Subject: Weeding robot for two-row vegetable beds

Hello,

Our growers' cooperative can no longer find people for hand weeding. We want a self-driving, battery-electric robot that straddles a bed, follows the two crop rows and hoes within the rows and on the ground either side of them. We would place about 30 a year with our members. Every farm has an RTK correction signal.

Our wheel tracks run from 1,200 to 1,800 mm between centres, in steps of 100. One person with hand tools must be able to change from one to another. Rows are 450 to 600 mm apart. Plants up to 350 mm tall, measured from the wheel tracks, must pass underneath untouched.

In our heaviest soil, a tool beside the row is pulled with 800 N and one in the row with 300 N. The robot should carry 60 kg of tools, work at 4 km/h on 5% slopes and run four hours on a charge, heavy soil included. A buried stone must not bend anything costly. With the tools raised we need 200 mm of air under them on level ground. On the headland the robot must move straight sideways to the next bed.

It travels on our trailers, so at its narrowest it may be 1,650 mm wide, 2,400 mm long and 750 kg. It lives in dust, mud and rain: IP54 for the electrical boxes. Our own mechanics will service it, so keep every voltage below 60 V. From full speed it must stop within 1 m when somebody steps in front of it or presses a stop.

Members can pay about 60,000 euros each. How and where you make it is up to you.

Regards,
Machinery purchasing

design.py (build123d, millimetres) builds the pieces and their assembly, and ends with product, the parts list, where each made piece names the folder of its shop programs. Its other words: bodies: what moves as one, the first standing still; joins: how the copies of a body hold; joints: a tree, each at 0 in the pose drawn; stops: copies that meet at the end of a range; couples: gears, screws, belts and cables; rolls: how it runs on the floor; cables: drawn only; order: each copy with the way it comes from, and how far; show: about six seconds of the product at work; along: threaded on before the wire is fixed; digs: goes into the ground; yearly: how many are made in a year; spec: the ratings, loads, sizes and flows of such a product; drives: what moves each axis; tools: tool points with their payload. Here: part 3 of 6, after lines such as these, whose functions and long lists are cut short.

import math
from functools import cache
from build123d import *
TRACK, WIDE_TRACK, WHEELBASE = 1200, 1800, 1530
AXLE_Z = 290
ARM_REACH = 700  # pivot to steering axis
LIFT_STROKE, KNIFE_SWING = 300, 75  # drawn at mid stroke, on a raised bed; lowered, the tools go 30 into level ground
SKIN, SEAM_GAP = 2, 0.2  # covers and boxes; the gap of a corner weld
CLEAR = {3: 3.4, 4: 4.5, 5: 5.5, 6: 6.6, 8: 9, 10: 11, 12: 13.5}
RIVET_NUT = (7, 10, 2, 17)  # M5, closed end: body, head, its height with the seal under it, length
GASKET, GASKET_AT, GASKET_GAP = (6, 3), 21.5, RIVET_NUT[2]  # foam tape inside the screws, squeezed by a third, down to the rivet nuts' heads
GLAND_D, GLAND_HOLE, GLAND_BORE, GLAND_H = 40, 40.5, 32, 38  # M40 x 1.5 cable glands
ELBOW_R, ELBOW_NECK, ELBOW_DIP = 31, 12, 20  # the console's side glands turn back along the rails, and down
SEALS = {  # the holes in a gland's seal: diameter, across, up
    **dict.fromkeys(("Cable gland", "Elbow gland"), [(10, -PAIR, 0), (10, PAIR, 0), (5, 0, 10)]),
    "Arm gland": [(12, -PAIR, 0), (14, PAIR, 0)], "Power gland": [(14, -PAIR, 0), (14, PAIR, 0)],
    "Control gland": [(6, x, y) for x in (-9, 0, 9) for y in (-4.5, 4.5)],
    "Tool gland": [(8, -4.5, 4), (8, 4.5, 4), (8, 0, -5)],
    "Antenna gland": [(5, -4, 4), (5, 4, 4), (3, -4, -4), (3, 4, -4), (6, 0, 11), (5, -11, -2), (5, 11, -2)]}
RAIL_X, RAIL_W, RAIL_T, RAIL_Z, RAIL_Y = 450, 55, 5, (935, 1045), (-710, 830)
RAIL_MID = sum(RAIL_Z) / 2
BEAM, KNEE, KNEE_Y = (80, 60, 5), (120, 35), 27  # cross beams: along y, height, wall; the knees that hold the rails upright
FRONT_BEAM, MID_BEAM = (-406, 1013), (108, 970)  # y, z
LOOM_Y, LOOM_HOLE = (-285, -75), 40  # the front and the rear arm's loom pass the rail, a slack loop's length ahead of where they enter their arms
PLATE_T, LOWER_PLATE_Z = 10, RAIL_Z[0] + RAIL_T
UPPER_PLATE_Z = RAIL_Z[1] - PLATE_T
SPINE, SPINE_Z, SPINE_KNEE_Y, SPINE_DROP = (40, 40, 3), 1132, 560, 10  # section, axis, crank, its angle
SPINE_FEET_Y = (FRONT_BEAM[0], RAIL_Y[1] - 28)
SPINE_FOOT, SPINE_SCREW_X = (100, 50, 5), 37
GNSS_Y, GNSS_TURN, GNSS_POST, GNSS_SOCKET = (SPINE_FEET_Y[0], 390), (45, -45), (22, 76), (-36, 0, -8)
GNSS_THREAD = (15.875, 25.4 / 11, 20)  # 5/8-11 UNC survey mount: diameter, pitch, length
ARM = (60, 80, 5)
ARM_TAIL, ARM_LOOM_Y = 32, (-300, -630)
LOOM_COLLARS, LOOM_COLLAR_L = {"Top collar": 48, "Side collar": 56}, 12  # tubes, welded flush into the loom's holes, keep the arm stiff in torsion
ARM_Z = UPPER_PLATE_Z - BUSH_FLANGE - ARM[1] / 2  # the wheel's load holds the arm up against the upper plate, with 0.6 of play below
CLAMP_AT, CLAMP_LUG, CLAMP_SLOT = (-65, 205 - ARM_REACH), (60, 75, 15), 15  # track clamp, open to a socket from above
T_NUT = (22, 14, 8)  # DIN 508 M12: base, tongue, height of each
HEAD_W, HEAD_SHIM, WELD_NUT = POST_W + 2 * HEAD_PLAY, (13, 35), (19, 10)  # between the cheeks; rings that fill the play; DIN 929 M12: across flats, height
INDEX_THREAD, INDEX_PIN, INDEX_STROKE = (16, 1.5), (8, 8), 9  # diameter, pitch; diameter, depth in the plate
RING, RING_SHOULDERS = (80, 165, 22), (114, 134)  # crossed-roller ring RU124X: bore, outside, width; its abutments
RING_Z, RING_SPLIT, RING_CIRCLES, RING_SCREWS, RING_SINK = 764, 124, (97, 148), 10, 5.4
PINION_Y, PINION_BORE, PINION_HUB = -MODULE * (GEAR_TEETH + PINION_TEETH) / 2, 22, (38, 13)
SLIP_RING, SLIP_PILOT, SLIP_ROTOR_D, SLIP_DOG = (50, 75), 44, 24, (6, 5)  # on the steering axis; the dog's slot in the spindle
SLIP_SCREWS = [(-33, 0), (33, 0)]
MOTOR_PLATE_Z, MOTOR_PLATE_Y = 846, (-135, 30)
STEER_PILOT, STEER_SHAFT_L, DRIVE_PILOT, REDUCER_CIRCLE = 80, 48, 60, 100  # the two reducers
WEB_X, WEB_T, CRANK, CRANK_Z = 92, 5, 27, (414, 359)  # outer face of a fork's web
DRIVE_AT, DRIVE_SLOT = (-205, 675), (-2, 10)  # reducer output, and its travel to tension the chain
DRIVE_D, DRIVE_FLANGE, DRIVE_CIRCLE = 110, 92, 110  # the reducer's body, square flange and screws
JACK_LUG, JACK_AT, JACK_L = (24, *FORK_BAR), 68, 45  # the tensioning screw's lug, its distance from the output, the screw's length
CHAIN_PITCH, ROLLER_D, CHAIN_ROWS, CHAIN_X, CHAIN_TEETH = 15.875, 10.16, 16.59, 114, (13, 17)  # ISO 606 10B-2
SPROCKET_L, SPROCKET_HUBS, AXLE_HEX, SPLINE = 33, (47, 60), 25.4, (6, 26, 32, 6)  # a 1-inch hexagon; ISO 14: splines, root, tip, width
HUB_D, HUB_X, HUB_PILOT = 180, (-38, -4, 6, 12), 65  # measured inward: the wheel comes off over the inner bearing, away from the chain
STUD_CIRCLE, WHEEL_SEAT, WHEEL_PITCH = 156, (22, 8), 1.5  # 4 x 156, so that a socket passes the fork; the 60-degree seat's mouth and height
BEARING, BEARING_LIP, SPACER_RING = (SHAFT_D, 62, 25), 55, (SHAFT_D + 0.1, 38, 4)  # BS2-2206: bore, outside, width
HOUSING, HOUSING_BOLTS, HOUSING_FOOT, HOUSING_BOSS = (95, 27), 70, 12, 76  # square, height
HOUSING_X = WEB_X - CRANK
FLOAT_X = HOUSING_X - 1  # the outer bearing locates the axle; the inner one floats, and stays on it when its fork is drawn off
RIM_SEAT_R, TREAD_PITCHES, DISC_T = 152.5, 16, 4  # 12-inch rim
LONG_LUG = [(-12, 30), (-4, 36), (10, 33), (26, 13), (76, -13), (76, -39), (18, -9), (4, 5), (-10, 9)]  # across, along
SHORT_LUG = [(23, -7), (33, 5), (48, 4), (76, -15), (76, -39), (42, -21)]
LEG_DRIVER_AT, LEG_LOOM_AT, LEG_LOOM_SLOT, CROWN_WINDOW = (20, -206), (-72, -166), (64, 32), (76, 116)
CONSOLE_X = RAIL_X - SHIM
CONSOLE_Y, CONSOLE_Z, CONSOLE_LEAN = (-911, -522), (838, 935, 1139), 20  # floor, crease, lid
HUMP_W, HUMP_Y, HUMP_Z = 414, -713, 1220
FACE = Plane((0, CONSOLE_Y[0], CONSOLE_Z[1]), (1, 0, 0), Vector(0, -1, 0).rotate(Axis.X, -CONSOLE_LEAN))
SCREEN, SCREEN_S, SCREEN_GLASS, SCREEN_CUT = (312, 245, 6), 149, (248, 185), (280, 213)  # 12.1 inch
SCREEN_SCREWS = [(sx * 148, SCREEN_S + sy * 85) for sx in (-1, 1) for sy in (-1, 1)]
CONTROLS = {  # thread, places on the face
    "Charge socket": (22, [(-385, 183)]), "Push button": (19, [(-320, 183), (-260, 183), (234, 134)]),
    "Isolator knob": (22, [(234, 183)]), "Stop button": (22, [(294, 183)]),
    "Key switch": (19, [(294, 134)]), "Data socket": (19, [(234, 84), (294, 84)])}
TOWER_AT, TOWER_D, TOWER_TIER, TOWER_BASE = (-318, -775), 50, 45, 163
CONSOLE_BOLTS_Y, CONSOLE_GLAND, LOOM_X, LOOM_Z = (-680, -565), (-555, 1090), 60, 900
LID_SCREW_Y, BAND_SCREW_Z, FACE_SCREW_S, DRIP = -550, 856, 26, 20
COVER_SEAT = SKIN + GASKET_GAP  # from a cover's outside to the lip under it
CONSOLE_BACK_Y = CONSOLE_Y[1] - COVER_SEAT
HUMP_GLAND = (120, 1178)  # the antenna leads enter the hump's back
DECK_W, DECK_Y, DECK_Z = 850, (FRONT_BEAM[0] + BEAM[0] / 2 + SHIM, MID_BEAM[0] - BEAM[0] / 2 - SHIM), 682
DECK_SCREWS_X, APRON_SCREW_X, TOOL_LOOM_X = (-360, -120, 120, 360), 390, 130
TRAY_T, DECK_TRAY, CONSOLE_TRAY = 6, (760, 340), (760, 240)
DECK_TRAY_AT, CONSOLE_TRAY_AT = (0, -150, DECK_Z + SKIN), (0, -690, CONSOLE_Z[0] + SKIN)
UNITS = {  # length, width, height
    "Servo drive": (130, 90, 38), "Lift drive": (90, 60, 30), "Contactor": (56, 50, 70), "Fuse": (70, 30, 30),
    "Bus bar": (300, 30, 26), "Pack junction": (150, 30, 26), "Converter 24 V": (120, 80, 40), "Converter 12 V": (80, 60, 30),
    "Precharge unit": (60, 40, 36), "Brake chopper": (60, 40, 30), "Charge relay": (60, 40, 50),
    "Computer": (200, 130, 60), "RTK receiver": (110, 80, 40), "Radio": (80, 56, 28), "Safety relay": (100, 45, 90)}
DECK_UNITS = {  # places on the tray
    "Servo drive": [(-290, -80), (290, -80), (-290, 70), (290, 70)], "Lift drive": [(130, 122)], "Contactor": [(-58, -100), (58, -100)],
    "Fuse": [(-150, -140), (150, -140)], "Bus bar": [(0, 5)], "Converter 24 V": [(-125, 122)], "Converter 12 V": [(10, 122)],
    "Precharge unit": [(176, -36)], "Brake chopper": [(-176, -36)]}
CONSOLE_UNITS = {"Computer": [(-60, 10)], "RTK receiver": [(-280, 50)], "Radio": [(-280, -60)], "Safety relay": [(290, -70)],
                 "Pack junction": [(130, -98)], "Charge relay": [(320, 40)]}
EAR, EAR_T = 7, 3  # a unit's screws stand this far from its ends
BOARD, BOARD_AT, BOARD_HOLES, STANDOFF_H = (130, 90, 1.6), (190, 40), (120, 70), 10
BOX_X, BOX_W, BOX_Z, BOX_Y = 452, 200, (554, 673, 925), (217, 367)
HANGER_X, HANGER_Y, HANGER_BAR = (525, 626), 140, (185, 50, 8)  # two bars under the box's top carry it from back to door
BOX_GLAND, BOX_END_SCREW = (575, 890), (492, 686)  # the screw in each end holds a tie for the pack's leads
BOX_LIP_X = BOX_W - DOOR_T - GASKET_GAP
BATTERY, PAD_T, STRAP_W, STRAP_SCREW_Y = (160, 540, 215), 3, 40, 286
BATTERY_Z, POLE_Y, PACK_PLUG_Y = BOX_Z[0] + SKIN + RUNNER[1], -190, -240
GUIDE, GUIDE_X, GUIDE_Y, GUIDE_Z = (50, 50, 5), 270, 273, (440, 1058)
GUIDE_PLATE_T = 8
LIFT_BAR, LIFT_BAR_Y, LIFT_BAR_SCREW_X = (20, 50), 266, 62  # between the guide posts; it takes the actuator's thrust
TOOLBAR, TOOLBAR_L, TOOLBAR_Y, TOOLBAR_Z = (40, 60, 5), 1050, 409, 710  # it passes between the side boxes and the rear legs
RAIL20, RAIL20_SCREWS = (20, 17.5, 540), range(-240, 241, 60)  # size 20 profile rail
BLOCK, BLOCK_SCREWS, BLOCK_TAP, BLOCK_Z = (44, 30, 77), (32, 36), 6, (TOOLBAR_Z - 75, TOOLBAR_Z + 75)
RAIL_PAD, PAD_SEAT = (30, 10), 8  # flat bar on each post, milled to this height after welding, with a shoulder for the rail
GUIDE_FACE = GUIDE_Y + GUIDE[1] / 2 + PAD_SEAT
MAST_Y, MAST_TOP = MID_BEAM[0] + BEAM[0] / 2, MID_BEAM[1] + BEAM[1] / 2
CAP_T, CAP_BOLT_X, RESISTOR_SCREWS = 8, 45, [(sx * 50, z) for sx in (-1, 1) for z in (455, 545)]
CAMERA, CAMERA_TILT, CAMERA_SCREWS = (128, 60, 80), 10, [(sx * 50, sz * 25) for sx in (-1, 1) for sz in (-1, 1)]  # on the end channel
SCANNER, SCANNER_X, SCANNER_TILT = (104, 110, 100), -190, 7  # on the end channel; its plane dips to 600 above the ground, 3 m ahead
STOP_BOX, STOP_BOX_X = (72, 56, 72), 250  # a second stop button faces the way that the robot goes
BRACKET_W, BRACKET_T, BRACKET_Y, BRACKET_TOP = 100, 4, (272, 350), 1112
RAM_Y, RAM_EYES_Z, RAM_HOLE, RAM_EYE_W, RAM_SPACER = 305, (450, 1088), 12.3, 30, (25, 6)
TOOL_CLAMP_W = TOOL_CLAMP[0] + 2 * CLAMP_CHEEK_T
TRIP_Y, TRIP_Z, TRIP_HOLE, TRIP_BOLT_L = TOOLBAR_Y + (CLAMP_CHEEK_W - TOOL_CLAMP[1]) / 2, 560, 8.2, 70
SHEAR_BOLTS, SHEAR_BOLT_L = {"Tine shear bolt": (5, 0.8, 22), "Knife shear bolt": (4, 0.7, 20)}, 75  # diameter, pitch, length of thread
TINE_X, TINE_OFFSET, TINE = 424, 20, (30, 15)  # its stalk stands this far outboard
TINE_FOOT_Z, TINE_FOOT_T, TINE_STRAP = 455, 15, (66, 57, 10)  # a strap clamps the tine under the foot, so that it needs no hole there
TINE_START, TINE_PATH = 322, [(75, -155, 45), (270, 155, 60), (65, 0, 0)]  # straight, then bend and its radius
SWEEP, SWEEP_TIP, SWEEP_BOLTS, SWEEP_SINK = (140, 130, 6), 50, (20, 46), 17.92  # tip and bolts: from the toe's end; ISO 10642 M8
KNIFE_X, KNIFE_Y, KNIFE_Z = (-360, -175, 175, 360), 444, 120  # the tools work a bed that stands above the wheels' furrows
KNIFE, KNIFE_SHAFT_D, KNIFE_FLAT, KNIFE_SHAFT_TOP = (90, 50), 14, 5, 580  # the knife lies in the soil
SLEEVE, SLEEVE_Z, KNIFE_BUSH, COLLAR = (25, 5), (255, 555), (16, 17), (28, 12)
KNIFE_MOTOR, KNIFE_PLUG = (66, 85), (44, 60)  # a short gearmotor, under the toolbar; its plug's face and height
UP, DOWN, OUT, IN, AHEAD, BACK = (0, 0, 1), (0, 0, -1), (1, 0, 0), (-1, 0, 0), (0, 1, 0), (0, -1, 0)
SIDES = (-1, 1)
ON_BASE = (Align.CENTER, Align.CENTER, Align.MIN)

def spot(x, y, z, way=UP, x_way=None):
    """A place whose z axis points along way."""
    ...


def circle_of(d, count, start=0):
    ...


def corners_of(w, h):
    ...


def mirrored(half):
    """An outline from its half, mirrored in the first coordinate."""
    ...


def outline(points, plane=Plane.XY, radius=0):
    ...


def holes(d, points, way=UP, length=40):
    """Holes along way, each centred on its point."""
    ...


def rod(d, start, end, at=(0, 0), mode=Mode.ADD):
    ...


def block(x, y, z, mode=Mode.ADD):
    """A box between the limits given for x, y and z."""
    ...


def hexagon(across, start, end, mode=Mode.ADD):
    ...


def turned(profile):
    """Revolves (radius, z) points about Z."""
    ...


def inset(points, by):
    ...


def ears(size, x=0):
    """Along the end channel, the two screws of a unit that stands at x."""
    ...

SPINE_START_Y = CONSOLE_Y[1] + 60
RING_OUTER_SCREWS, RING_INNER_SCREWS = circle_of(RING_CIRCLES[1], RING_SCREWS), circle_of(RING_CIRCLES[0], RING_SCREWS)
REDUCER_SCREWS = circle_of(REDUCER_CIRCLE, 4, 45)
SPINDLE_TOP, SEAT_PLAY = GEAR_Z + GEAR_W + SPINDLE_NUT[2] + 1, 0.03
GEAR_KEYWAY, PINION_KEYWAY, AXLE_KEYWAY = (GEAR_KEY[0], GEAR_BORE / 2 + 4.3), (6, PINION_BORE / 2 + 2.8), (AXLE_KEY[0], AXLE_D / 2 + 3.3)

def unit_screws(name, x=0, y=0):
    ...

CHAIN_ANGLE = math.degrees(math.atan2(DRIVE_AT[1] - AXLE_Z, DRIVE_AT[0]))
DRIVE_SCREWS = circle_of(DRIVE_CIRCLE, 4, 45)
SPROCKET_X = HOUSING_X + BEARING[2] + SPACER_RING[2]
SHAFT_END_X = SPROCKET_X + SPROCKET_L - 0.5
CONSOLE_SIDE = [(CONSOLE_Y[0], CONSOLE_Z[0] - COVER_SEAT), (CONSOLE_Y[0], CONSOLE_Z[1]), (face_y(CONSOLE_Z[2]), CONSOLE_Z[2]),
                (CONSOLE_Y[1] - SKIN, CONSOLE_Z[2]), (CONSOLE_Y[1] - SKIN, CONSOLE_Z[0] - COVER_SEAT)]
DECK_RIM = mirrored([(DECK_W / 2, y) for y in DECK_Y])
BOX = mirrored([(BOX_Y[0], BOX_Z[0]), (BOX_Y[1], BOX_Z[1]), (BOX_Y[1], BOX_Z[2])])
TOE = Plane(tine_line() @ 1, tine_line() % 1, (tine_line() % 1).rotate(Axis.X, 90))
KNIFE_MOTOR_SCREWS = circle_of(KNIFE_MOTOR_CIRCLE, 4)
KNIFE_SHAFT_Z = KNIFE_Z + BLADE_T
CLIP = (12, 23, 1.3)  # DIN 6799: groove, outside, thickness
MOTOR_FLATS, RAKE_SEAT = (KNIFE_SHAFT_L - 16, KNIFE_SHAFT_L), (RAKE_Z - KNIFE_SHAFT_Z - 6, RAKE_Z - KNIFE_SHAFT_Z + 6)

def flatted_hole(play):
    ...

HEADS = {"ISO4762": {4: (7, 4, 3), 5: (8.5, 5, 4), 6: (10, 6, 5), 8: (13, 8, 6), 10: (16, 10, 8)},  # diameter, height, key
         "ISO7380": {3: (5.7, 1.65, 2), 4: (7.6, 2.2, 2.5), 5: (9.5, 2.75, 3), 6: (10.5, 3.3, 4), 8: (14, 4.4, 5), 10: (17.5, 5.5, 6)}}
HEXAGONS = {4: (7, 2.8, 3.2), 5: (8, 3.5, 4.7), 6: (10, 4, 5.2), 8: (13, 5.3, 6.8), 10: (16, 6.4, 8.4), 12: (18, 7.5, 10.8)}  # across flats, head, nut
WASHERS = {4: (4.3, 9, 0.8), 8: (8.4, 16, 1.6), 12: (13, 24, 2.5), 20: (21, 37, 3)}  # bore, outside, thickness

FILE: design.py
@cache
def make_standard(name):
    """A screw, nut, washer or clip by its designation."""
    kind, size = name.split()
    d, *length = (int(v) for v in size.lstrip("M").split("x"))
    with BuildPart() as part:
        if kind in HEADS:
            head, high, key = HEADS[kind][d]
            crown = ([(head / 2, 0.9 * high), (0.45 * head, high)] if kind == "ISO4762"
                     else [(head / 2, 0.15 * high), (0.45 * head, 0.4 * high), (0.62 * key + 0.2, high)])
            turned([(0, -length[0]), (d / 2 - 0.5, -length[0]), (d / 2, 0.5 - length[0]), (d / 2, 0), (head / 2, 0), *crown, (0, high)])
            hexagon(key, 0.45 * high, high, Mode.SUBTRACT)
        elif kind == "ISO4017":
            hexagon(HEXAGONS[d][0], 0, HEXAGONS[d][1])
            rod(d, -length[0], 0)
        elif kind in ("ISO4032", "ISO10511"):
            across, _, high = HEXAGONS[d]
            hexagon(across, 0, high)
            if kind == "ISO10511":
                rod(0.9 * across, high, high + max(0.3 * d, 1.8))
            holes(d, [(0, 0)])
        elif kind == "ISO10642":
            turned([(0, -length[0]), (d / 2, -length[0]), (d / 2, -0.62 * d), (1.12 * d, 0), (0, 0)])
            hexagon(0.625 * d, -0.4 * d, 0, Mode.SUBTRACT)
        elif kind == "ISO2338":
            rod(d, 0, length[0])
            chamfer(part.edges().filter_by(GeomType.CIRCLE), 0.1 * d)
        elif kind == "ISO7089":
            add(make_ring(*WASHERS[d]))
        elif kind == "ISO4026":
            rod(d, -length[0], 0)
            hexagon(d / 2, -2, 0, Mode.SUBTRACT)
        elif kind == "DIN6799":
            rod(CLIP[1], 0, CLIP[2])
            holes(CLIP[0], [(0, 0)])
            block((0, CLIP[1]), (-5.2, 5.2), (0, CLIP[2]), Mode.SUBTRACT)
    return part.part


def make_shear_bolt(name):
    return make_standard(f"ISO4762 M{SHEAR_BOLTS[name][0]}x{SHEAR_BOLT_L}")


def make_ring(bore, outside, high):
    with BuildPart() as part:
        rod(outside, 0, high)
        rod(bore, 0, high, mode=Mode.SUBTRACT)
    return part.part


def make_lock_nut(bore, outside, high):
    """The threaded insert that locks it, and its grub screw, are left out"""
    with BuildPart() as part:
        add(make_ring(bore, outside, high))
        with PolarLocations(outside / 2, 4, 45):
            Box(5, 6, 3 * high, mode=Mode.SUBTRACT)
    return part.part


def make_weld_nut():
    with BuildPart() as part:
        hexagon(WELD_NUT[0], 0, WELD_NUT[1])
        holes(12, [(0, 0)])
    return part.part


def wheel_cone(d):
    """How far under its mouth a wheel bolt's seat has that diameter."""
    return (WHEEL_SEAT[0] - d) / 2 / math.tan(math.radians(30))


WHEEL_BOLT_L = WHEEL_SEAT[1] + HUB_X[2] - HUB_X[1] + 2


def make_wheel_bolt():
    """The mouth of its seat is z = 0."""
    r = WHEEL_SEAT[0] / 2
    with BuildPart() as part:
        turned([(0, -WHEEL_BOLT_L), (6, -WHEEL_BOLT_L), (6, -wheel_cone(14)), (7, -wheel_cone(14)), (r, 0), (r, 2), (0, 2)])
        hexagon(17, 2, 13)
    return part.part


def make_panel_nut(thread):
    with BuildPart() as part:
        hexagon(thread + 5, 0, 4)
        holes(thread, [(0, 0)])
    return part.part


RIVET_THREAD = (RIVET_NUT[2] - 4, RIVET_NUT[2] - 15)


def make_rivet_nut():
    """Its head lies on z = 0; the bulge that grips the sheet is left out"""
    body, head, high, length = RIVET_NUT
    with BuildPart() as part:
        turned([(2.8, high), (head / 2, high), (head / 2, 0), (body / 2, 0), (body / 2, -length), (0, -length), (0, RIVET_THREAD[1]),
                (2.5, RIVET_THREAD[1]), (2.5, RIVET_THREAD[0]), (2.8, RIVET_THREAD[0])])
    return part.part


def make_collar():
    with BuildPart() as part:
        add(make_ring(KNIFE_SHAFT_D + 0.02, *COLLAR))
        holes(6, [(COLLAR[0] / 2, 0, COLLAR[1] / 2)], OUT, 20)
    return part.part


def make_key(width, height, length):
    with BuildPart() as part:
        with BuildSketch():
            SlotOverall(length, width)
        extrude(amount=height)
    return part.part


def make_t_nut():
    base, tongue, high = T_NUT
    with BuildPart() as part:
        block((-base / 2, base / 2), (-base / 2, base / 2), (-high, 0))
        Box(tongue, base, high, align=ON_BASE)
        holes(12, [(0, 0)])
    return part.part


PLUNGER_H = 24


def make_plunger_body():
    """It seats on the clamp's lug at z = 0; its spring and its rest for the drawn knob are inside."""
    with BuildPart() as part:
        rod(INDEX_THREAD[0], 0.5 - CLAMP_LUG[2], PLUNGER_H)
        hexagon(19, 0, 8)
        holes(INDEX_PIN[0] + 0.05, [(0, 0)], length=60)
    return part.part


def make_plunger_pin():
    r, tip = INDEX_PIN[0] / 2 - 0.02, -CLAMP_LUG[2] - INDEX_PIN[1]
    with BuildPart() as part:
        turned([(0, tip), (r - 0.8, tip), (r, tip + 0.8), (r, PLUNGER_H), (9, PLUNGER_H), (9, PLUNGER_H + 10), (15, PLUNGER_H + 14), (15, PLUNGER_H + 18),
                (11, PLUNGER_H + 21), (0, PLUNGER_H + 21)])
    return part.part


def make_knife_bush():
    """Its bore closes by 0.08 as it is pressed in, and leaves 0.07 of play."""
    with BuildPart() as part:
        rod(KNIFE_BUSH[0] + 6, -1, 0)
        rod(KNIFE_BUSH[0] + 0.08, 0, KNIFE_BUSH[1] - 1)
        holes(KNIFE_SHAFT_D + 0.15, [(0, 0)])
    return part.part


def make_grommet(hole, wall):
    """The face of the wall that it is pushed into is z = 0."""
    r = hole / 2
    with BuildPart() as part:
        turned([(r - 4, 2), (r + 1, 2), (r + 2, 0), (r, 0), (r, -wall), (r + 1.5, -wall), (r - 1, -wall - 3), (r - 4, -wall - 3)])
    return part.part


def make_slot_grommet():
    """Rubber channel round the slot in the crown, whose top is z = 0."""
    length, width = LEG_LOOM_SLOT
    with BuildPart() as part:
        for grow, z, high, mode in ((6, 0, 1.5, Mode.ADD), (0, -PLATE_T, PLATE_T, Mode.ADD), (3, -PLATE_T - 1.5, 1.5, Mode.ADD),
                                    (-3, -2 * PLATE_T, 3 * PLATE_T, Mode.SUBTRACT)):
            with BuildSketch(Plane.XY.offset(z)):
                SlotOverall(length + grow, width + grow, rotation=90)
            extrude(amount=high, mode=mode)
    return part.part


def taped(points, plane=Plane.XY):
    """Foam tape laid round an opening whose lips have that outline."""
    with BuildPart() as part:
        extrude(outline(inset(points, GASKET_AT), plane, 2 + GASKET[0]), GASKET[1], dir=plane.z_dir)
        extrude(outline(inset(points, GASKET_AT + GASKET[0]), plane, 2), GASKET[1], dir=plane.z_dir, mode=Mode.SUBTRACT)
    return part.part


def make_door_gasket():
    return taped(BOX, Plane.YZ)


def make_deck_gasket():
    return taped(DECK_RIM)


def make_console_gasket():
    """One loop, inside the cover's screws: across the front wall, up the side lips and across the back's lip."""
    under, over = (inset(CONSOLE_SIDE, COVER_SEAT - t) for t in (0, GASKET[1]))
    x, low, back = CONSOLE_X - GASKET_AT, BAND_SCREW_Z + 12, LID_SCREW_Y + 15
    under, over = ([(way[0][0], low), *way[1:3], (back, way[3][1])] for way in (under, over))
    with BuildPart() as part:
        extrude(outline(under + over[::-1], Plane.YZ), x, both=True)
        block((GASKET[0] - x, x - GASKET[0]), (CONSOLE_Y[0], back - GASKET[0]), (low + GASKET[0], HUMP_Z), Mode.SUBTRACT)
    return part.part


def make_standoff():
    with BuildPart() as part:
        hexagon(5.5, 0, STANDOFF_H)
        rod(3, -5, 0)
        rod(3, STANDOFF_H - 7, STANDOFF_H, mode=Mode.SUBTRACT)
    return part.part


def gland_neck():
    rod(GLAND_D, -9, 0)
    hexagon(GLAND_D + 4, 0, 6)


def gland_cap(name):
    """From the body's hexagon on, with the seal of that name."""
    r, bore = GLAND_D / 2, GLAND_BORE / 2
    with BuildPart() as part:
        turned([(bore, 6), (r, 6), (r, 14), (r + 1.5, 14), (r + 1.5, GLAND_H - 8), (r - 2, GLAND_H), (bore, GLAND_H), (bore, GLAND_H - 3), (0, GLAND_H - 3),
                (0, 22), (bore, 22)])
        hexagon(GLAND_D + 4, 14, 24)  # the cap's flats
        rod(GLAND_BORE, 6, 22, mode=Mode.SUBTRACT)
        for d, across, up in SEALS[name]:
            holes(d + 0.1, [(across, up)], length=2 * GLAND_H)
    return part.part


def make_gland(name=None):
    """With the seal of that name, or a blind plug."""
    with BuildPart() as part:
        gland_neck()
        if name:
            rod(GLAND_BORE, -9, 6, mode=Mode.SUBTRACT)
            add(gland_cap(name))
    return part.part


ELBOW_CAP = Pos(0, ELBOW_R - 6, ELBOW_NECK + ELBOW_R) * Rot(X=-90)


def make_elbow_gland():
    """It turns toward +y."""
    with BuildPart() as part:
        gland_neck()
        rod(GLAND_D, 6, ELBOW_NECK)
        rod(GLAND_BORE, -9, ELBOW_NECK, mode=Mode.SUBTRACT)
        with BuildSketch(Plane.XY.offset(ELBOW_NECK)):
            Circle(GLAND_D / 2)
            Circle(GLAND_BORE / 2, mode=Mode.SUBTRACT)
        revolve(axis=Axis((0, ELBOW_R, ELBOW_NECK), IN), revolution_arc=90)
        add(ELBOW_CAP * gland_cap("Elbow gland"))
    return part.part


# ---------------------------------------------------------------- Bought: wheel and drives
TYRE_WALL = [(RIM_SEAT_R, 50), (168, 50), (176, 59), (210, 70), (242, 65), (263, 52), (272, 22)]  # radius, half width
LUG_SECTION = [(AXLE_Z, 22), (286, 46), (275, 67), (238, 68), (238, 62), (260, 50), (268, 21)]


def make_tyre():
    """Long and short bar lugs take turns on each side."""
    inner, step = [(r - 8 * (r > 230), a - 8) for r, a in TYRE_WALL], 360 / TREAD_PITCHES
    with BuildPart() as part:
        with BuildSketch(Plane.XZ):
            with BuildLine():
                for s in SIDES:
                    for wall in (TYRE_WALL, inner):
                        points = [(r, s * a) for r, a in wall]
                        Polyline(*points[:3])
                        ThreePointArc(*points[2:5])
                        Polyline(*points[4:], (wall[-1][0], 0))
                    Line((RIM_SEAT_R, s * TYRE_WALL[0][1]), (RIM_SEAT_R, s * inner[0][1]))
            make_face()
        revolve(axis=Axis.Z)
        with BuildPart():
            ways = [(side, points, Vector(OUT).rotate(Axis.Z, step * (k + turn))) for k in range(TREAD_PITCHES)
                    for side, points, turn in ((1, LONG_LUG, 0), (1, SHORT_LUG, 0.5), (-1, LONG_LUG, 0.5), (-1, SHORT_LUG, 0))]
            add([extrude(outline([(-along, side * across) for across, along in points], Plane(way * 220, way.rotate(Axis.Z, 90), way)), 75, dir=way,
                         mode=Mode.PRIVATE)
                 for side, points, way in ways])
            revolve(outline(LUG_SECTION + [(r, -a) for r, a in reversed(LUG_SECTION)], Plane.XZ), Axis.Z, mode=Mode.INTERSECT)
    return part.part


def make_wheel_rim():
    seat, face = RIM_SEAT_R, HUB_X[2]
    bed = [(136, 12), (144, 18), (144, 26), (seat, 32), (seat, 50), (167, 50), (167, 54), (seat - 3, 53), (seat - 3, 34), (141, 28), (141, 20), (133, 14)]
    disc = [(HUB_PILOT / 2, face), (93, face), (103, face + 12), (117, face + 12), (126, face + 2), (131, -10), (134, -10)]
    with BuildPart() as part:
        turned(bed + [(r, -a) for r, a in reversed(bed)])
        turned(disc + [(r, a + DISC_T) for r, a in reversed(disc)])
        for at in circle_of(STUD_CIRCLE, 4, 45):  # raised cone seats
            rod(WHEEL_SEAT[0] + 6, face, face + WHEEL_SEAT[1], at)
        with Locations(*[(x, y, face + WHEEL_SEAT[1]) for x, y in circle_of(STUD_CIRCLE, 4, 45)]):
            CounterSinkHole(CLEAR[12] / 2, WHEEL_SEAT[0] / 2, WHEEL_SEAT[1] + 1, counter_sink_angle=60)
        holes(12, circle_of(220, 4), length=80)
        with Locations(spot(141.5, 0, -22, (-0.8, 0, -0.6), AHEAD)):  # valve
            Cylinder(4.5, 30, align=ON_BASE)
    return part.part


def raceway(play):
    """The barrel that the rollers fill, which holds one ring in the other."""
    return [(r + play, z) for r, z in ((22, 0), (26, 8), (26, BEARING[2] - 8), (22, BEARING[2]))]


def make_bearing_outer_ring():
    with BuildPart() as part:
        turned([(BEARING[1] / 2, 0), *raceway(0.1), (BEARING[1] / 2, BEARING[2])])
    return part.part


def make_bearing_inner_ring():
    with BuildPart() as part:
        turned([(BEARING[0] / 2, 0), *raceway(0), (BEARING[0] / 2, BEARING[2])])
    return part.part


def make_slewing_outer():
    with BuildPart() as part:
        rod(RING[1], 0, RING[2])
        holes(RING_SPLIT + 0.2, [(0, 0)], length=60)
        holes(CLEAR[5], RING_OUTER_SCREWS, length=60)
        holes(9.5, RING_OUTER_SCREWS, length=2 * RING_SINK)
    return part.part


def make_slewing_inner():
    with BuildPart() as part:
        rod(RING_SPLIT, 0, RING[2])
        holes(RING[0], [(0, 0)], length=60)
        holes(5, RING_INNER_SCREWS, length=60)
    return part.part


def servo(frame, start, length, cap):
    """A servo's stator between its end shields, and the encoder's cap, along Z."""
    for z, high, size, radius in ((start, 14, frame, 9), (start + 14, length - 28, frame - 3, 12), (start + length - 14, 14, frame, 9)):
        with BuildSketch(Plane.XY.offset(z)) as sketch:
            RectangleRounded(size, size, radius)
        extrude(sketch.sketch, high)
    rod(frame - 14, start + length, start + length + cap)


STEER_REDUCER_L = 110


def make_steering_reducer():
    with BuildPart() as part:
        with BuildSketch():
            RectangleRounded(90, 90, 8)
        extrude(amount=10)
        rod(STEER_PILOT - 0.04, -PLATE_T, 0)
        rod(80, 10, STEER_REDUCER_L - 18)
        with BuildSketch(Plane.XY.offset(STEER_REDUCER_L - 18)):
            RectangleRounded(62, 62, 9)
        extrude(amount=18)
        rod(PINION_BORE + 0.1, -PLATE_T, 30, mode=Mode.SUBTRACT)
        holes(CLEAR[6], REDUCER_SCREWS)
    return part.part


def make_steering_motor():
    with BuildPart() as part:
        servo(60, 0, 108, 22)
        block((-10, 10), (-44, -28), (80, 104))  # plug
    return part.part


def keyed_shaft(d, z, key, key_z):
    rod(d, *z)
    with BuildSketch(Plane.YZ) as sketch:
        with Locations((0, sum(key_z) / 2)):
            SlotOverall(key_z[1] - key_z[0], key[0] - 0.02, rotation=90)
    extrude(sketch.sketch, key[1] - 0.3)


def make_steering_output():
    with BuildPart() as part:
        keyed_shaft(PINION_BORE - 0.02, (-STEER_SHAFT_L, 30), PINION_KEYWAY, (3 - STEER_SHAFT_L, 31 - STEER_SHAFT_L))
    return part.part


def make_slip_stator():
    """Its pilot stands in the motor plate, whose top is z = 0."""
    with BuildPart() as part:
        rod(SLIP_RING[0], 0, SLIP_RING[1])
        with BuildSketch():
            SlotCenterToCenter(2 * SLIP_SCREWS[1][0], 14)
        extrude(amount=EAR_T)
        rod(SLIP_PILOT - 0.3, -3, 0)
        rod(SLIP_ROTOR_D + 0.1, -3, SLIP_RING[1] - 15, mode=Mode.SUBTRACT)
        holes(CLEAR[4], SLIP_SCREWS)
    return part.part


SLIP_END = SPINDLE_TOP - SLIP_DOG[1] + 0.5 - MOTOR_PLATE_Z - PLATE_T


def make_slip_rotor():
    with BuildPart() as part:
        rod(SLIP_ROTOR_D, SLIP_END, SLIP_RING[1] - 15)
        block((2 - SLIP_PILOT / 2, 0), (0.05 - SLIP_DOG[0] / 2, SLIP_DOG[0] / 2 - 0.05), (SLIP_END, SLIP_END + SLIP_DOG[1]))
    return part.part


DRIVE_FACE_X, DRIVE_MOTOR_Y = WEB_X - WEB_T, 175


def make_wheel_reducer():
    """Right-angle: the output is Z, the motor's side +x."""
    with BuildPart() as part:
        Box(110, 110, 110)
        chamfer(part.edges().filter_by(Axis.Z), 8)
        rod(DRIVE_D, 55, DRIVE_FACE_X)
        with BuildSketch(Plane.XY.offset(DRIVE_FACE_X)):
            RectangleRounded(DRIVE_FLANGE, DRIVE_FLANGE, 7)
        extrude(amount=-20)
        rod(DRIVE_PILOT, DRIVE_FACE_X, DRIVE_FACE_X + 4)
        with Locations(spot(55, 0, 0, OUT)):
            Cylinder(45, DRIVE_MOTOR_Y - 80, align=ON_BASE)
        block((DRIVE_MOTOR_Y - 25, DRIVE_MOTOR_Y), (-41, 41), (-41, 41))
        rod(40.1, 40, 100, mode=Mode.SUBTRACT)
        holes(8, [(x, y, DRIVE_FACE_X) for x, y in DRIVE_SCREWS], length=36)
    return part.part


def make_wheel_motor():
    with BuildPart() as part:
        servo(80, 0, 140, 0.1)
        rod(76, 140, 190)  # brake
        block((36, 64), (-5, 5), (162, 170))  # its hand release, behind the nose cover, for towing
        rod(64, 190, 218)  # encoder
        block((-54, -38), (-12, 12), (100, 130))  # plug
    return part.part


def splines(play=0):
    count, root, tip, width = SPLINE
    with BuildSketch() as sketch:
        Circle(root / 2 - play)
        with PolarLocations(tip / 4, count):
            Rectangle(tip / 2 + 1, width - play)
        Circle(tip / 2 - play, mode=Mode.INTERSECT)
    return sketch.sketch


def make_wheel_output():
    end = SHAFT_END_X
    with BuildPart() as part:
        rod(40, 40, SPROCKET_X)
        extrude(Pos(Z=SPROCKET_X) * splines(0.03), end - SPROCKET_X)
        rod(8, end - 18, end, mode=Mode.SUBTRACT)
    return part.part


def pitch_d(teeth):
    return CHAIN_PITCH / math.sin(math.pi / teeth)


def sprocket(teeth, hub):
    """Two rows of teeth on a hub, with a gap on +x."""
    d, seat = pitch_d(teeth), ROLLER_D / 2 + 0.1
    with BuildPart() as part:
        with BuildSketch(*[Plane.XY.offset(CHAIN_X - SPROCKET_X + s * CHAIN_ROWS / 2) for s in SIDES]):
            Circle(d / 2 + 4)
            with PolarLocations(d / 2, teeth):
                Circle(seat, mode=Mode.SUBTRACT)
                Polygon((-1.5, -seat + 0.3), (6, -seat - 2.6), (6, seat + 2.6), (-1.5, seat - 0.3), align=None, mode=Mode.SUBTRACT)
        extrude(amount=4.5, both=True)
        rod(hub, 0, SPROCKET_L)
    return part.part


def make_motor_sprocket():
    with BuildPart() as part:
        add(sprocket(CHAIN_TEETH[0], SPROCKET_HUBS[0]))
        extrude(splines(), SPROCKET_L, mode=Mode.SUBTRACT)
    return part.part


def make_wheel_sprocket():
    with BuildPart() as part:
        add(sprocket(CHAIN_TEETH[1], SPROCKET_HUBS[1]))
        hexagon(AXLE_HEX, 0, SPROCKET_L, Mode.SUBTRACT)
    return part.part


def make_chain():
    """Two rows of rollers between three of side plates, about its middle plane"""
    centres, radii = [Vector(*DRIVE_AT), Vector(0, AXLE_Z)], [pitch_d(z) / 2 for z in CHAIN_TEETH]
    wrap = math.degrees(math.acos((radii[1] - radii[0]) / (centres[0] - centres[1]).length))
    seated = []
    for centre, r, teeth, start, span in zip(centres, radii, CHAIN_TEETH, (CHAIN_ANGLE - wrap, CHAIN_ANGLE + wrap), (2 * wrap, 360 - 2 * wrap)):
        first, last = math.ceil(start * teeth / 360 - 0.4), math.floor((start + span) * teeth / 360 + 0.4)
        seated.append([centre + Vector(r, 0).rotate(Axis.Z, 360 * k / teeth) for k in range(first, last + 1)])
    rollers = seated[0] + seated[1]
    for a, b in ((seated[0][-1], seated[1][0]), (seated[1][-1], seated[0][0])):
        links = round((b - a).length / CHAIN_PITCH)
        rollers += [a + (b - a) * k / links for k in range(1, links)]
    with BuildPart() as part:
        with BuildSketch(Plane.YZ) as plates:
            for grow, mode in ((7, Mode.ADD), (-7, Mode.SUBTRACT)):
                runs = [[c + Vector(r + grow, 0).rotate(Axis.Z, CHAIN_ANGLE + s * wrap) for c, r in zip(centres, radii)] for s in SIDES]
                with BuildLine():
                    for run in runs:
                        Line(*run)
                    for k, way in enumerate((1, -1)):
                        ThreePointArc(runs[0][k], centres[k] + Vector(way * (radii[k] + grow), 0).rotate(Axis.Z, CHAIN_ANGLE), runs[1][k])
                make_face(mode=mode)
        extrude(amount=CHAIN_ROWS, both=True)
        for s in SIDES:
            extrude(Pos(s * CHAIN_ROWS / 2) * plates.sketch, 4.8, both=True, mode=Mode.SUBTRACT)
        with BuildSketch(Plane.YZ):
            with Locations(*rollers):
                Circle(ROLLER_D / 2)
        extrude(amount=CHAIN_ROWS + 1.2, both=True)
    return part.part


def make_guide_rail():
    """It lies on y = 0; its waist keeps the blocks on."""
    w, h, length = RAIL20
    with BuildPart() as part:
        extrude(rail_section(0), length / 2, both=True)
        holes(CLEAR[5], [(0, 0, z) for z in RAIL20_SCREWS], AHEAD)
        holes(9.5, [(0, h, z) for z in RAIL20_SCREWS], AHEAD, 17)
    return part.part


def rail_section(play):
    w, h = RAIL20[0] / 2, RAIL20[1]
    return outline(inset(mirrored([(w, 0), (w, 6), (w - 2.5, 8.5), (w - 2.5, 11), (w, 13.5), (w, h)]), -play))


def make_guide_block():
    w, h, length = BLOCK
    with BuildPart() as part:
        block((-w / 2, w / 2), (4.6, h), (-length / 2, length / 2))
        extrude(rail_section(0.03), length, both=True, mode=Mode.SUBTRACT)
        holes(5, [(x, h, z) for x, z in corners_of(*BLOCK_SCREWS)], AHEAD, 2 * BLOCK_TAP)
    return part.part


RAM_TUBE_Z, RAM_ROD_D, RAM_ROD_L = RAM_EYES_Z[0] + LIFT_STROKE / 2 + 25, 28, LIFT_STROKE + 100


def make_lift_actuator():
    """About its upper eye; the motor hangs beside the tube."""
    end = RAM_TUBE_Z - RAM_EYES_Z[1]
    with BuildPart() as part:
        block((-38, 38), (-25, 110), (-70, -18))
        fillet(part.edges().filter_by(Axis.Z), 18)
        rod(50, end, -70)
        rod(62, -190, -70, (0, 75))
        block((-14, 14), (-14, 14), (-18, 0))
        with Locations(spot(0, 0, 0, OUT)):
            Cylinder(14, RAM_EYE_W)
        holes(12.1, [(0, 0, 0)], OUT, 2 * BRACKET_W)
        rod(RAM_ROD_D + 0.1, end, end + RAM_ROD_L - 20, mode=Mode.SUBTRACT)
    return part.part


def make_lift_rod():
    with BuildPart() as part:
        rod(RAM_ROD_D, 0, RAM_ROD_L)
        with Locations(spot(0, 0, 0, OUT)):
            Cylinder(15, RAM_EYE_W)
        holes(12.1, [(0, 0, 0)], OUT, 60)
    return part.part


def make_knife_motor():
    with BuildPart() as part:
        (d, high), (out, up) = KNIFE_MOTOR, KNIFE_PLUG
        turned([(0, 0), (d / 2, 0), (d / 2, 44), (d / 2 - 1.5, 44), (d / 2 - 1.5, high - 12), (d / 2, high - 12), (d / 2, high - 2),
                (d / 2 - 2, high), (0, high)])
        block((0, out), (-10, 10), (up - 10, up + 10))  # plug
        rod(30, 0, 4, mode=Mode.SUBTRACT)
        rod(24.1, 0, 36, mode=Mode.SUBTRACT)
        holes(5, KNIFE_MOTOR_SCREWS, length=24)
    return part.part


def make_knife_output():
    flat, top = (z + KNIFE_SHAFT_Z - SLEEVE_Z[1] for z in MOTOR_FLATS)
    with BuildPart() as part:
        rod(24, 5, 36)
        rod(KNIFE_SHAFT_D + 0.06, 5, flat, mode=Mode.SUBTRACT)
        extrude(Pos(Z=flat) * flatted_hole(0.03), top - flat + 1, mode=Mode.SUBTRACT)
    return part.part


# ---------------------------------------------------------------- Bought: electrics
def make_unit(name):
    """A cased unit on two ears, with its terminals on the +y side."""
    length, width, height = UNITS[name]
    with BuildPart() as part:
        Box(length + 4 * EAR - 2, min(width, 40), EAR_T, align=ON_BASE)
        Box(length, width, height, align=ON_BASE)
        if width >= 60:  # cooling ribs
            with Locations((0, 0, height)), GridLocations(0, 10, 1, width // 10 - 1):
                Box(length, 5, 8, mode=Mode.SUBTRACT)
        block((-0.35 * length, 0.35 * length), (0, width / 2 + 8), (8, 22))
        holes(CLEAR[4], unit_screws(name))
    return part.part

def make_battery():
    with BuildPart() as part:
        Box(*BATTERY, align=ON_BASE)
        fillet(part.edges(), 4)
        for s in SIDES:
            rod(20, BATTERY[2], BATTERY[2] + 12, (s * 30, POLE_Y))
            for reach, z, mode in ((22, 45, Mode.ADD), (16, 39, Mode.SUBTRACT)):  # handles, toward the door
                block((BATTERY[0] / 2, (BATTERY[0] / 2 + reach)), (s * 170, s * 190), (BATTERY[2] / 2 - z, BATTERY[2] / 2 + z), mode)
        rod(16, BATTERY[2], BATTERY[2] + 12, (0, PACK_PLUG_Y))  # CAN socket
    return part.part


CAMERA_CHIN = Vector(0, -CAMERA[2] / 2), Vector(CAMERA[1], CAMERA[1] * math.tan(math.radians(CAMERA_TILT)) - CAMERA[2] / 2)


def make_camera():
    """A stereo head on the end channel, ahead of all the tools: it looks down and a little forward at both rows."""
    w, depth, high = CAMERA
    with BuildPart() as part:
        extrude(outline([*CAMERA_CHIN, (depth, high / 2), (0, high / 2)], Plane.YZ), w / 2, both=True)
        with Locations(*[spot(s * 40, *tuple(sum(CAMERA_CHIN, Vector()) / 2)[:2], tuple(Vector(DOWN).rotate(Axis.X, CAMERA_TILT))) for s in SIDES]):
            Cylinder(15, 40)
        holes(6, [(x, 0, z) for x, z in CAMERA_SCREWS], AHEAD, 24)
    return part.part


RESISTOR = (128, 40, 118)


def make_brake_resistor():
    """Ribbed; it stands in the open back of the mast, which takes its heat."""
    (w, depth, high), z = RESISTOR, sum(z for _, z in RESISTOR_SCREWS) / 4
    with BuildPart() as part:
        block((-w / 2, w / 2), (0, depth), (z - high / 2, z + high / 2))
        for x in range(-50, 51, 10):
            block((x - 2.5, x + 2.5), (depth - 12, depth), (z - high, z + high), Mode.SUBTRACT)
        holes(6, [(x, 0, z) for x, z in RESISTOR_SCREWS], AHEAD, 24)
    return part.part


def eared(size):
    """A case on the end channel, whose face is y = 0, and the plate that holds it there."""
    w, depth, high = size
    block((-w / 2, w / 2), (0, depth), (-high / 2, high / 2))
    block((-w / 2 - 2 * EAR, w / 2 + 2 * EAR), (0, EAR_T), (-20, 20))
    holes(CLEAR[5], [(x, 0, 0) for x in ears(size)], AHEAD)


def make_scanner():
    """Its window, on the wedge of its bracket, looks ahead and a little down."""
    w, depth, high = SCANNER
    with BuildPart() as part:
        eared((w, 20, high))
        with Locations(Pos(0, depth - w / 2 + 10, 0) * Rot(X=-SCANNER_TILT)):
            Cylinder(w / 2, high / 2, align=(Align.CENTER, Align.CENTER, Align.MAX))
            Cone(w / 2 - 14, w / 2 - 6, high / 2 - 8, align=ON_BASE)
        block((-w / 2 + 12, w / 2 - 12), (0, depth / 2), (-high / 2 + 8, -8))
    return part.part


def make_stop_box():
    with BuildPart() as part:
        eared(STOP_BOX)
        holes(CONTROLS["Stop button"][0], [(0, STOP_BOX[1], 0)], AHEAD, 96)
    return part.part


def make_screen():
    with BuildPart() as part:
        with BuildSketch():
            RectangleRounded(*SCREEN[:2], 4)
        extrude(amount=SCREEN[2])
        with BuildSketch():
            RectangleRounded(SCREEN_CUT[0] - 2, SCREEN_CUT[1] - 2, 3)
        extrude(amount=-45)
        with Locations((0, 0, SCREEN[2])):
            Box(SCREEN_GLASS[0] + 2.4, SCREEN_GLASS[1] + 2.4, 3, mode=Mode.SUBTRACT)
        holes(4, [(SCREEN_GLASS[0] / 2, 12 - SCREEN[1] / 2, SCREEN[2])], length=2)  # the power lamp's window
        holes(4, [(x, s - SCREEN_S) for x, s in SCREEN_SCREWS], length=10)
    return part.part


def make_screen_glass():
    with BuildPart() as part:
        Box(*SCREEN_GLASS, 1, align=ON_BASE)
    return part.part


def control(name, profile, behind=30):
    """A panel control: its head by a profile, its threaded neck and its contacts behind."""
    r = CONTROLS[name][0] / 2
    turned([(0, -behind), (r - 1.5, -behind), (r - 1.5, -12), (r, -12), (r, 0), *profile, (0, profile[-1][1])])


def make_push_button():
    with BuildPart() as part:
        control("Push button", [(12, 0), (12, 1), (10.5, 2.5), (8.5, 2.5), (8.5, 1.5), (7, 1.5), (7, 2.5)])
    return part.part


def make_stop_button():
    with BuildPart() as part:
        control("Stop button", [(15, 0), (15, 8), (10, 12), (10, 19), (19, 21), (19, 28), (15, 32)], 45)
    return part.part


def make_isolator_knob():
    with BuildPart() as part:
        control("Isolator knob", [(22, 0), (22, 5), (17, 8), (17, 13)], 20)
        block((-16, 16), (-5, 5), (13, 26))
    return part.part


ISOLATOR = (50, 58)


def make_isolator():
    """It screws onto the knob's neck, behind the panel."""
    with BuildPart() as part:
        rod(ISOLATOR[0], 0, ISOLATOR[1])
        rod(CONTROLS["Isolator knob"][0], 0, 20, mode=Mode.SUBTRACT)
    return part.part


def make_key_switch():
    with BuildPart() as part:
        control("Key switch", [(14, 0), (14, 4), (12, 5), (12, 16), (10, 18)])
        block((-2, 2), (-22, -8), (10, 15))  # the cap's tether
    return part.part


def make_charge_socket():
    with BuildPart() as part:
        control("Charge socket", [(16, 0), (16, 6), (14, 7), (14, 20), (12, 22)])
        block((-22, 0), (-2, 2), (12, 17))
    return part.part


def make_data_socket():
    with BuildPart() as part:
        control("Data socket", [(11, 0), (11, 8), (12.5, 8), (12.5, 19), (10, 21)])
        Box(28, 28, 3, align=ON_BASE)
        for at in corners_of(22, 22):  # the screws that hold the insert in its flange
            rod(4.5, 3, 4.6, at)
            with Locations((*at, 4.6)):
                Box(5, 0.8, 1.6, mode=Mode.SUBTRACT)
        block((0, 26), (-2, 2), (13, 17))
    return part.part


def make_tower_base():
    """Foot, folding joint and buzzer housing."""
    r = TOWER_D / 2
    with BuildPart() as part:
        turned([(0, -14), (11, -14), (11, 0), (29, 0), (29, 8), (12, 12), (11, 104), (r - 2, 108), (r, 112), (r, TOWER_BASE), (0, TOWER_BASE)])
        with Locations(spot(0, 0, 56, OUT)):
            Cylinder(21, 30)
    return part.part


def make_tower_tier(high=TOWER_TIER):
    with BuildPart() as part:
        rod(TOWER_D, 0, high)
        chamfer(part.edges().filter_by(GeomType.CIRCLE), 1)
    return part.part


def make_whip():
    with BuildPart() as part:
        turned([(0, 0), (14, 0), (14, 5), (5, 12), (3, 40), (1.2, 44), (1.2, 85), (3, 87), (3, 112), (1.2, 114), (1.2, 182), (2.2, 183), (2.2, 192),
                (0, 192)])
    return part.part


def make_aerial():
    with BuildPart() as part:
        turned([(0, -10), (6, -10), (6, 0), (8, 0), (8, 3), (5, 4), (5, 30), (4, 112), (0, 114)])
    return part.part


def make_gnss_antenna():
    with BuildPart() as part:
        with BuildSketch(Plane.XZ):
            with BuildLine():
                Polyline((0, 62), (0, 0), (20, 0), (30, 10), (68, 28), (76, 31), (76, 37))
                TangentArc((0, 62), (76, 37), tangent=(1, 0))
            make_face()
        revolve(axis=Axis.Z)
        rod(GNSS_THREAD[0], 0, GNSS_THREAD[2] + 3, mode=Mode.SUBTRACT)
        rod(14, GNSS_SOCKET[2], 18, GNSS_SOCKET[:2])  # TNC socket
    return part.part


# ---------------------------------------------------------------- Where each copy lies
CORNERS = {"front left": (-1, -1), "front right": (1, -1), "rear left": (-1, 1), "rear right": (1, 1)}
HAND = {c: sx * sy for c, (sx, sy) in CORNERS.items()}  # -1: the corner is the mirror image of the one drawn
CORNER = {c: Pos(sx * TRACK / 2, sy * WHEELBASE / 2) * Rot(Z=90 - 90 * sy) for c, (sx, sy) in CORNERS.items()}
SIDE = {"left": Rot(Z=180), "right": Pos()}
KNIFE_WAY = {f"knife {k + 1}": 1 - 2 * (k % 2) for k in range(len(KNIFE_X))}  # each points at its crop row
KNIVES = {name: Pos(x, KNIFE_Y) for name, x in zip(KNIFE_WAY, KNIFE_X)}
TINES = {f"{side} tine": Pos(s * TINE_X) for side, s in zip(SIDE, SIDES)}
TINE_WAY = dict(zip(TINES, SIDES))
TOOL_X = dict(zip(KNIVES, KNIFE_X)) | {t: s * (TINE_X + TINE_OFFSET) for t, s in TINE_WAY.items()}  # of each tool's clamp


def against(way):
    return tuple(-v for v in way)


def beyond(point, way, by):
    return tuple(Vector(point) + Vector(way) * by)


def fixed(*places):
    return [(None, place) for place in places]


def on_sides(*places):
    return [(side, turn * place) for side, turn in SIDE.items() for place in places]


def on_corners(*places, hand=0):
    return [(c, CORNER[c] * place) for c in CORNERS for place in places if hand in (0, HAND[c])]


def by_hand(places):
    return [(c, CORNER[c] * place) for c in CORNERS for place in places(HAND[c])]


def on_legs(*spots):
    """(x, y, z, way, x_way) in a corner's frame, mirrored in the corners of the other hand."""
    return by_hand(lambda h: [spot(h * x, y, z, *[(h * w[0], w[1], w[2]) for w in ways]) for x, y, z, *ways in spots])


def on_knives(*places, pointing=False):
    return [(k, KNIVES[k] * Rot(Z=pointing * (90 - 90 * KNIFE_WAY[k])) * place) for k in KNIVES for place in places]


def on_tines(*places):
    return [(t, TINES[t] * place) for t in TINES for place in places]


def on_tools(*places):
    return [(tool, Pos(x) * place) for tool, x in TOOL_X.items() for place in places]


def across_clamps(tools, z, end):
    """A cross bolt's head (end = 1) or its nut (-1). A knife's are drawn toward its row and a tine's outward, where nothing is in their way."""
    sides = {tool: end * (KNIFE_WAY | TINE_WAY)[tool] for tool in tools}
    return [(tool, spot(TOOL_X[tool] + s * TOOL_CLAMP_W / 2, TRIP_Y, z, (s, 0, 0))) for tool, s in sides.items()]


def on_trays(place):
    """place(unit, x, y) on the top of the deck's and the console's tray."""
    return [Pos(at) * Pos(Z=TRAY_T) * p for at, units in ((DECK_TRAY_AT, DECK_UNITS), (CONSOLE_TRAY_AT, CONSOLE_UNITS))
            for name, points in units.items() for x, y in points for p in place(name, x, y)]


def unit_places(unit):
    return fixed(*on_trays(lambda name, x, y: [Pos(x, y)] * (name == unit)))


def panel_nuts(thread):
    return [FACE.location * spot(x, s, -SKIN, DOWN) for name, (d, points) in CONTROLS.items() if d == thread and name != "Isolator knob"
            for x, s in points]


HERE, PIVOT, ARM_LOW = Pos(), (0, -ARM_REACH), ARM_Z - ARM[1] / 2
LOOM_MOUTHS = [(0, ARM_LOOM_Y[0], ARM_LOW + ARM[1]), (-ARM[0] / 2, ARM_LOOM_Y[1], ARM_Z, IN)]
CLAMP_Z, STEER_REDUCER_Z = LOWER_PLATE_Z + PLATE_T, MOTOR_PLATE_Z + PLATE_T
HOUSING_HOLES = [(s, y, AXLE_Z + z) for s in SIDES for y, z in corners_of(HOUSING_BOLTS, HOUSING_BOLTS)]
BEARINGS = [(-FLOAT_X, 0, AXLE_Z, IN), (HOUSING_X, 0, AXLE_Z, OUT)]
SHAFT_ENDS = [(1, SPROCKET_X + SPROCKET_L, DRIVE_AT), (1, SPROCKET_X + SPROCKET_L, (0, AXLE_Z)), (-1, FLOAT_X + BEARING[2], (0, AXLE_Z))]
JACK, JACK_WAY = (DRIVE_FACE_X - JACK_LUG[0] / 2, *DRIVE_AT), (0, *circle_of(2, 1, CHAIN_ANGLE + 180)[0])
COLLAR_Z = SLEEVE_Z[0] - 1.5 - COLLAR[1]
LID_Z, DOOR_X, BATTERY_X = CONSOLE_Z[2], BOX_X + BOX_W, BOX_X + SKIN + PAD_T + BATTERY[0] / 2
BOX_MID_X, HANGER_Z = BOX_X + BOX_LIP_X / 2, BOX_Z[2] - SKIN - HANGER_BAR[2]
DECK_SCREWS = [(x, y, z, s) for x in DECK_SCREWS_X for y, z, s in zip(DECK_Y, (FRONT_BEAM[1], MID_BEAM[1]), (1, -1))]
GLANDS = {  # the box, and the place on its wall
    "Elbow gland": [("console", spot(s * CONSOLE_X, *CONSOLE_GLAND, (s, 0, 0), (0, 0, -s)) * Rot(Z=-s * ELBOW_DIP)) for s in SIDES],
    "Cable gland": [(side, spot(s * BOX_GLAND[0], -BOX_Y[1], BOX_GLAND[1], BACK)) for side, s in zip(SIDE, SIDES)],
    # these have their caps inside the deck, where a spanner reaches them with the lid off, and only their nuts toward the rails
    "Arm gland": [("deck end", spot(s * (DECK_W / 2 - SKIN), y, RAIL_MID, (-s, 0, 0), UP)) for s in SIDES for y in LOOM_Y],
    **{name: [("console", spot(s * LOOM_X, CONSOLE_BACK_Y, LOOM_Z, AHEAD, IN)), ("deck", spot(s * LOOM_X, DECK_Y[0], LOOM_Z, BACK))]
       for name, s in (("Power gland", -1), ("Control gland", 1))},
    "Tool gland": [("deck", spot(s * TOOL_LOOM_X, DECK_Y[1], LOOM_Z, AHEAD, IN)) for s in SIDES],
    "Antenna gland": [("lid", spot(HUMP_GLAND[0], HUMP_Y, HUMP_GLAND[1], AHEAD, IN))],
    "Blind plug": [(side, spot(s * BOX_GLAND[0], BOX_Y[1], BOX_GLAND[1], AHEAD)) for side, s in zip(SIDE, SIDES)]}
TINE_PLACE, TINE_STRAP_Z = Pos(0, TINE_START, TINE_FOOT_Z - TINE[1] / 2), TINE_FOOT_Z - TINE[1] - TINE_STRAP[2]
SWEEP_PLACE = TINE_PLACE * TOE.location * Pos(Z=-TINE[1] / 2 - SWEEP[2])
BOARD_PLACE = Pos(CONSOLE_TRAY_AT) * Pos(*BOARD_AT, TRAY_T + STANDOFF_H)

PLACES = {
    # frame
    "Rail": [("left", Pos(-RAIL_X, 0, RAIL_MID) * Rot(Y=180)), ("right", Pos(RAIL_X, 0, RAIL_MID))],
    "End channel": fixed(Pos(0, RAIL_Y[1], RAIL_MID) * Rot(Z=-90)),
    "Front beam": fixed(Pos(0, *FRONT_BEAM)),
    "Mid beam": fixed(Pos(0, *MID_BEAM)),
    "Beam knee": [(side, spot(s * RAIL_X, MID_BEAM[0] + t * KNEE_Y, MAST_TOP, (0, s, 0), (-s, 0, 0))) for side, s in zip(SIDE, SIDES) for t in SIDES],
    "Rail grommet": [(side, spot(s * RAIL_X, y, RAIL_MID, (-s, 0, 0))) for side, s in zip(SIDE, SIDES) for y in LOOM_Y],
    "Lower plate": on_sides(Pos(TRACK / 2, 0, LOWER_PLATE_Z)),
    "Upper plate": on_sides(Pos(TRACK / 2, 0, UPPER_PLATE_Z)),
    "Plate spacer": on_sides(Pos(TRACK / 2, 0, CLAMP_Z)),
    "Guide post": fixed(*[Pos(s * GUIDE_X, GUIDE_Y, GUIDE_Z[0]) for s in SIDES]),
    "Rail pad": fixed(*[Pos(s * GUIDE_X, GUIDE_FACE - PAD_SEAT, TOOLBAR_Z) for s in SIDES]),
    "Guide plate": fixed(*[Pos(s * (GUIDE_X + (GUIDE[0] + GUIDE_PLATE_T) / 2)) for s in SIDES]),
    "Lift bar": fixed(Pos(0, LIFT_BAR_Y, MAST_TOP - LIFT_BAR[1] / 2)),
    "Spine": fixed(spot(0, SPINE_START_Y, SPINE_Z, AHEAD, IN)),
    "Spine tail": fixed(Pos(0, SPINE_KNEE_Y, SPINE_Z) * Rot(X=-SPINE_DROP) * spot(0, 0, 0, AHEAD, IN)),
    "Spine post": fixed(Pos(0, SPINE_FEET_Y[0], RAIL_Z[1] + SPINE_FOOT[2])),
    "Spine leg": fixed(Pos(0, SPINE_FEET_Y[1], RAIL_Z[1] + SPINE_FOOT[2])),
    "Spine foot": fixed(*[Pos(0, y, RAIL_Z[1]) for y in SPINE_FEET_Y]),
    "Spine screw": fixed(*[Pos(s * SPINE_SCREW_X, y, RAIL_Z[1] + SPINE_FOOT[2]) for y in SPINE_FEET_Y for s in SIDES]),
    "Antenna post": fixed(*[Pos(0, y, SPINE_Z + SPINE[1] / 2) for y in GNSS_Y]),
    "Antenna screw": fixed(*[spot(0, y, SPINE_Z + SPINE[1] / 2 - SPINE[2], DOWN) for y in GNSS_Y]),
    "GNSS antenna": fixed(*[Pos(0, y, SPINE_Z + SPINE[1] / 2 + GNSS_POST[1]) * Rot(Z=turn) for y, turn in zip(GNSS_Y, GNSS_TURN)]),
    # swing arms
    "Pivot pin": on_corners(spot(*PIVOT, RAIL_Z[1], DOWN)),
    "Pivot washer": on_corners(spot(*PIVOT, LOWER_PLATE_Z, DOWN)),
    "Pivot nut": on_corners(spot(*PIVOT, LOWER_PLATE_Z - WASHERS[20][2], DOWN)),
    **{f"Arm {letter}": on_corners(Pos(*PIVOT, ARM_Z), hand=h) for letter, h in (("R", 1), ("L", -1))},
    "Pivot boss": on_corners(Pos(*PIVOT, ARM_LOW)),
    "Pivot bush": on_corners(Pos(*PIVOT, ARM_LOW), spot(*PIVOT, ARM_LOW + ARM[1], DOWN)),
    **{name: on_legs(mouth) for name, mouth in zip(LOOM_COLLARS, LOOM_MOUTHS)},
    "Grommet": on_legs(*LOOM_MOUTHS),
    "Head post": on_corners(HERE),
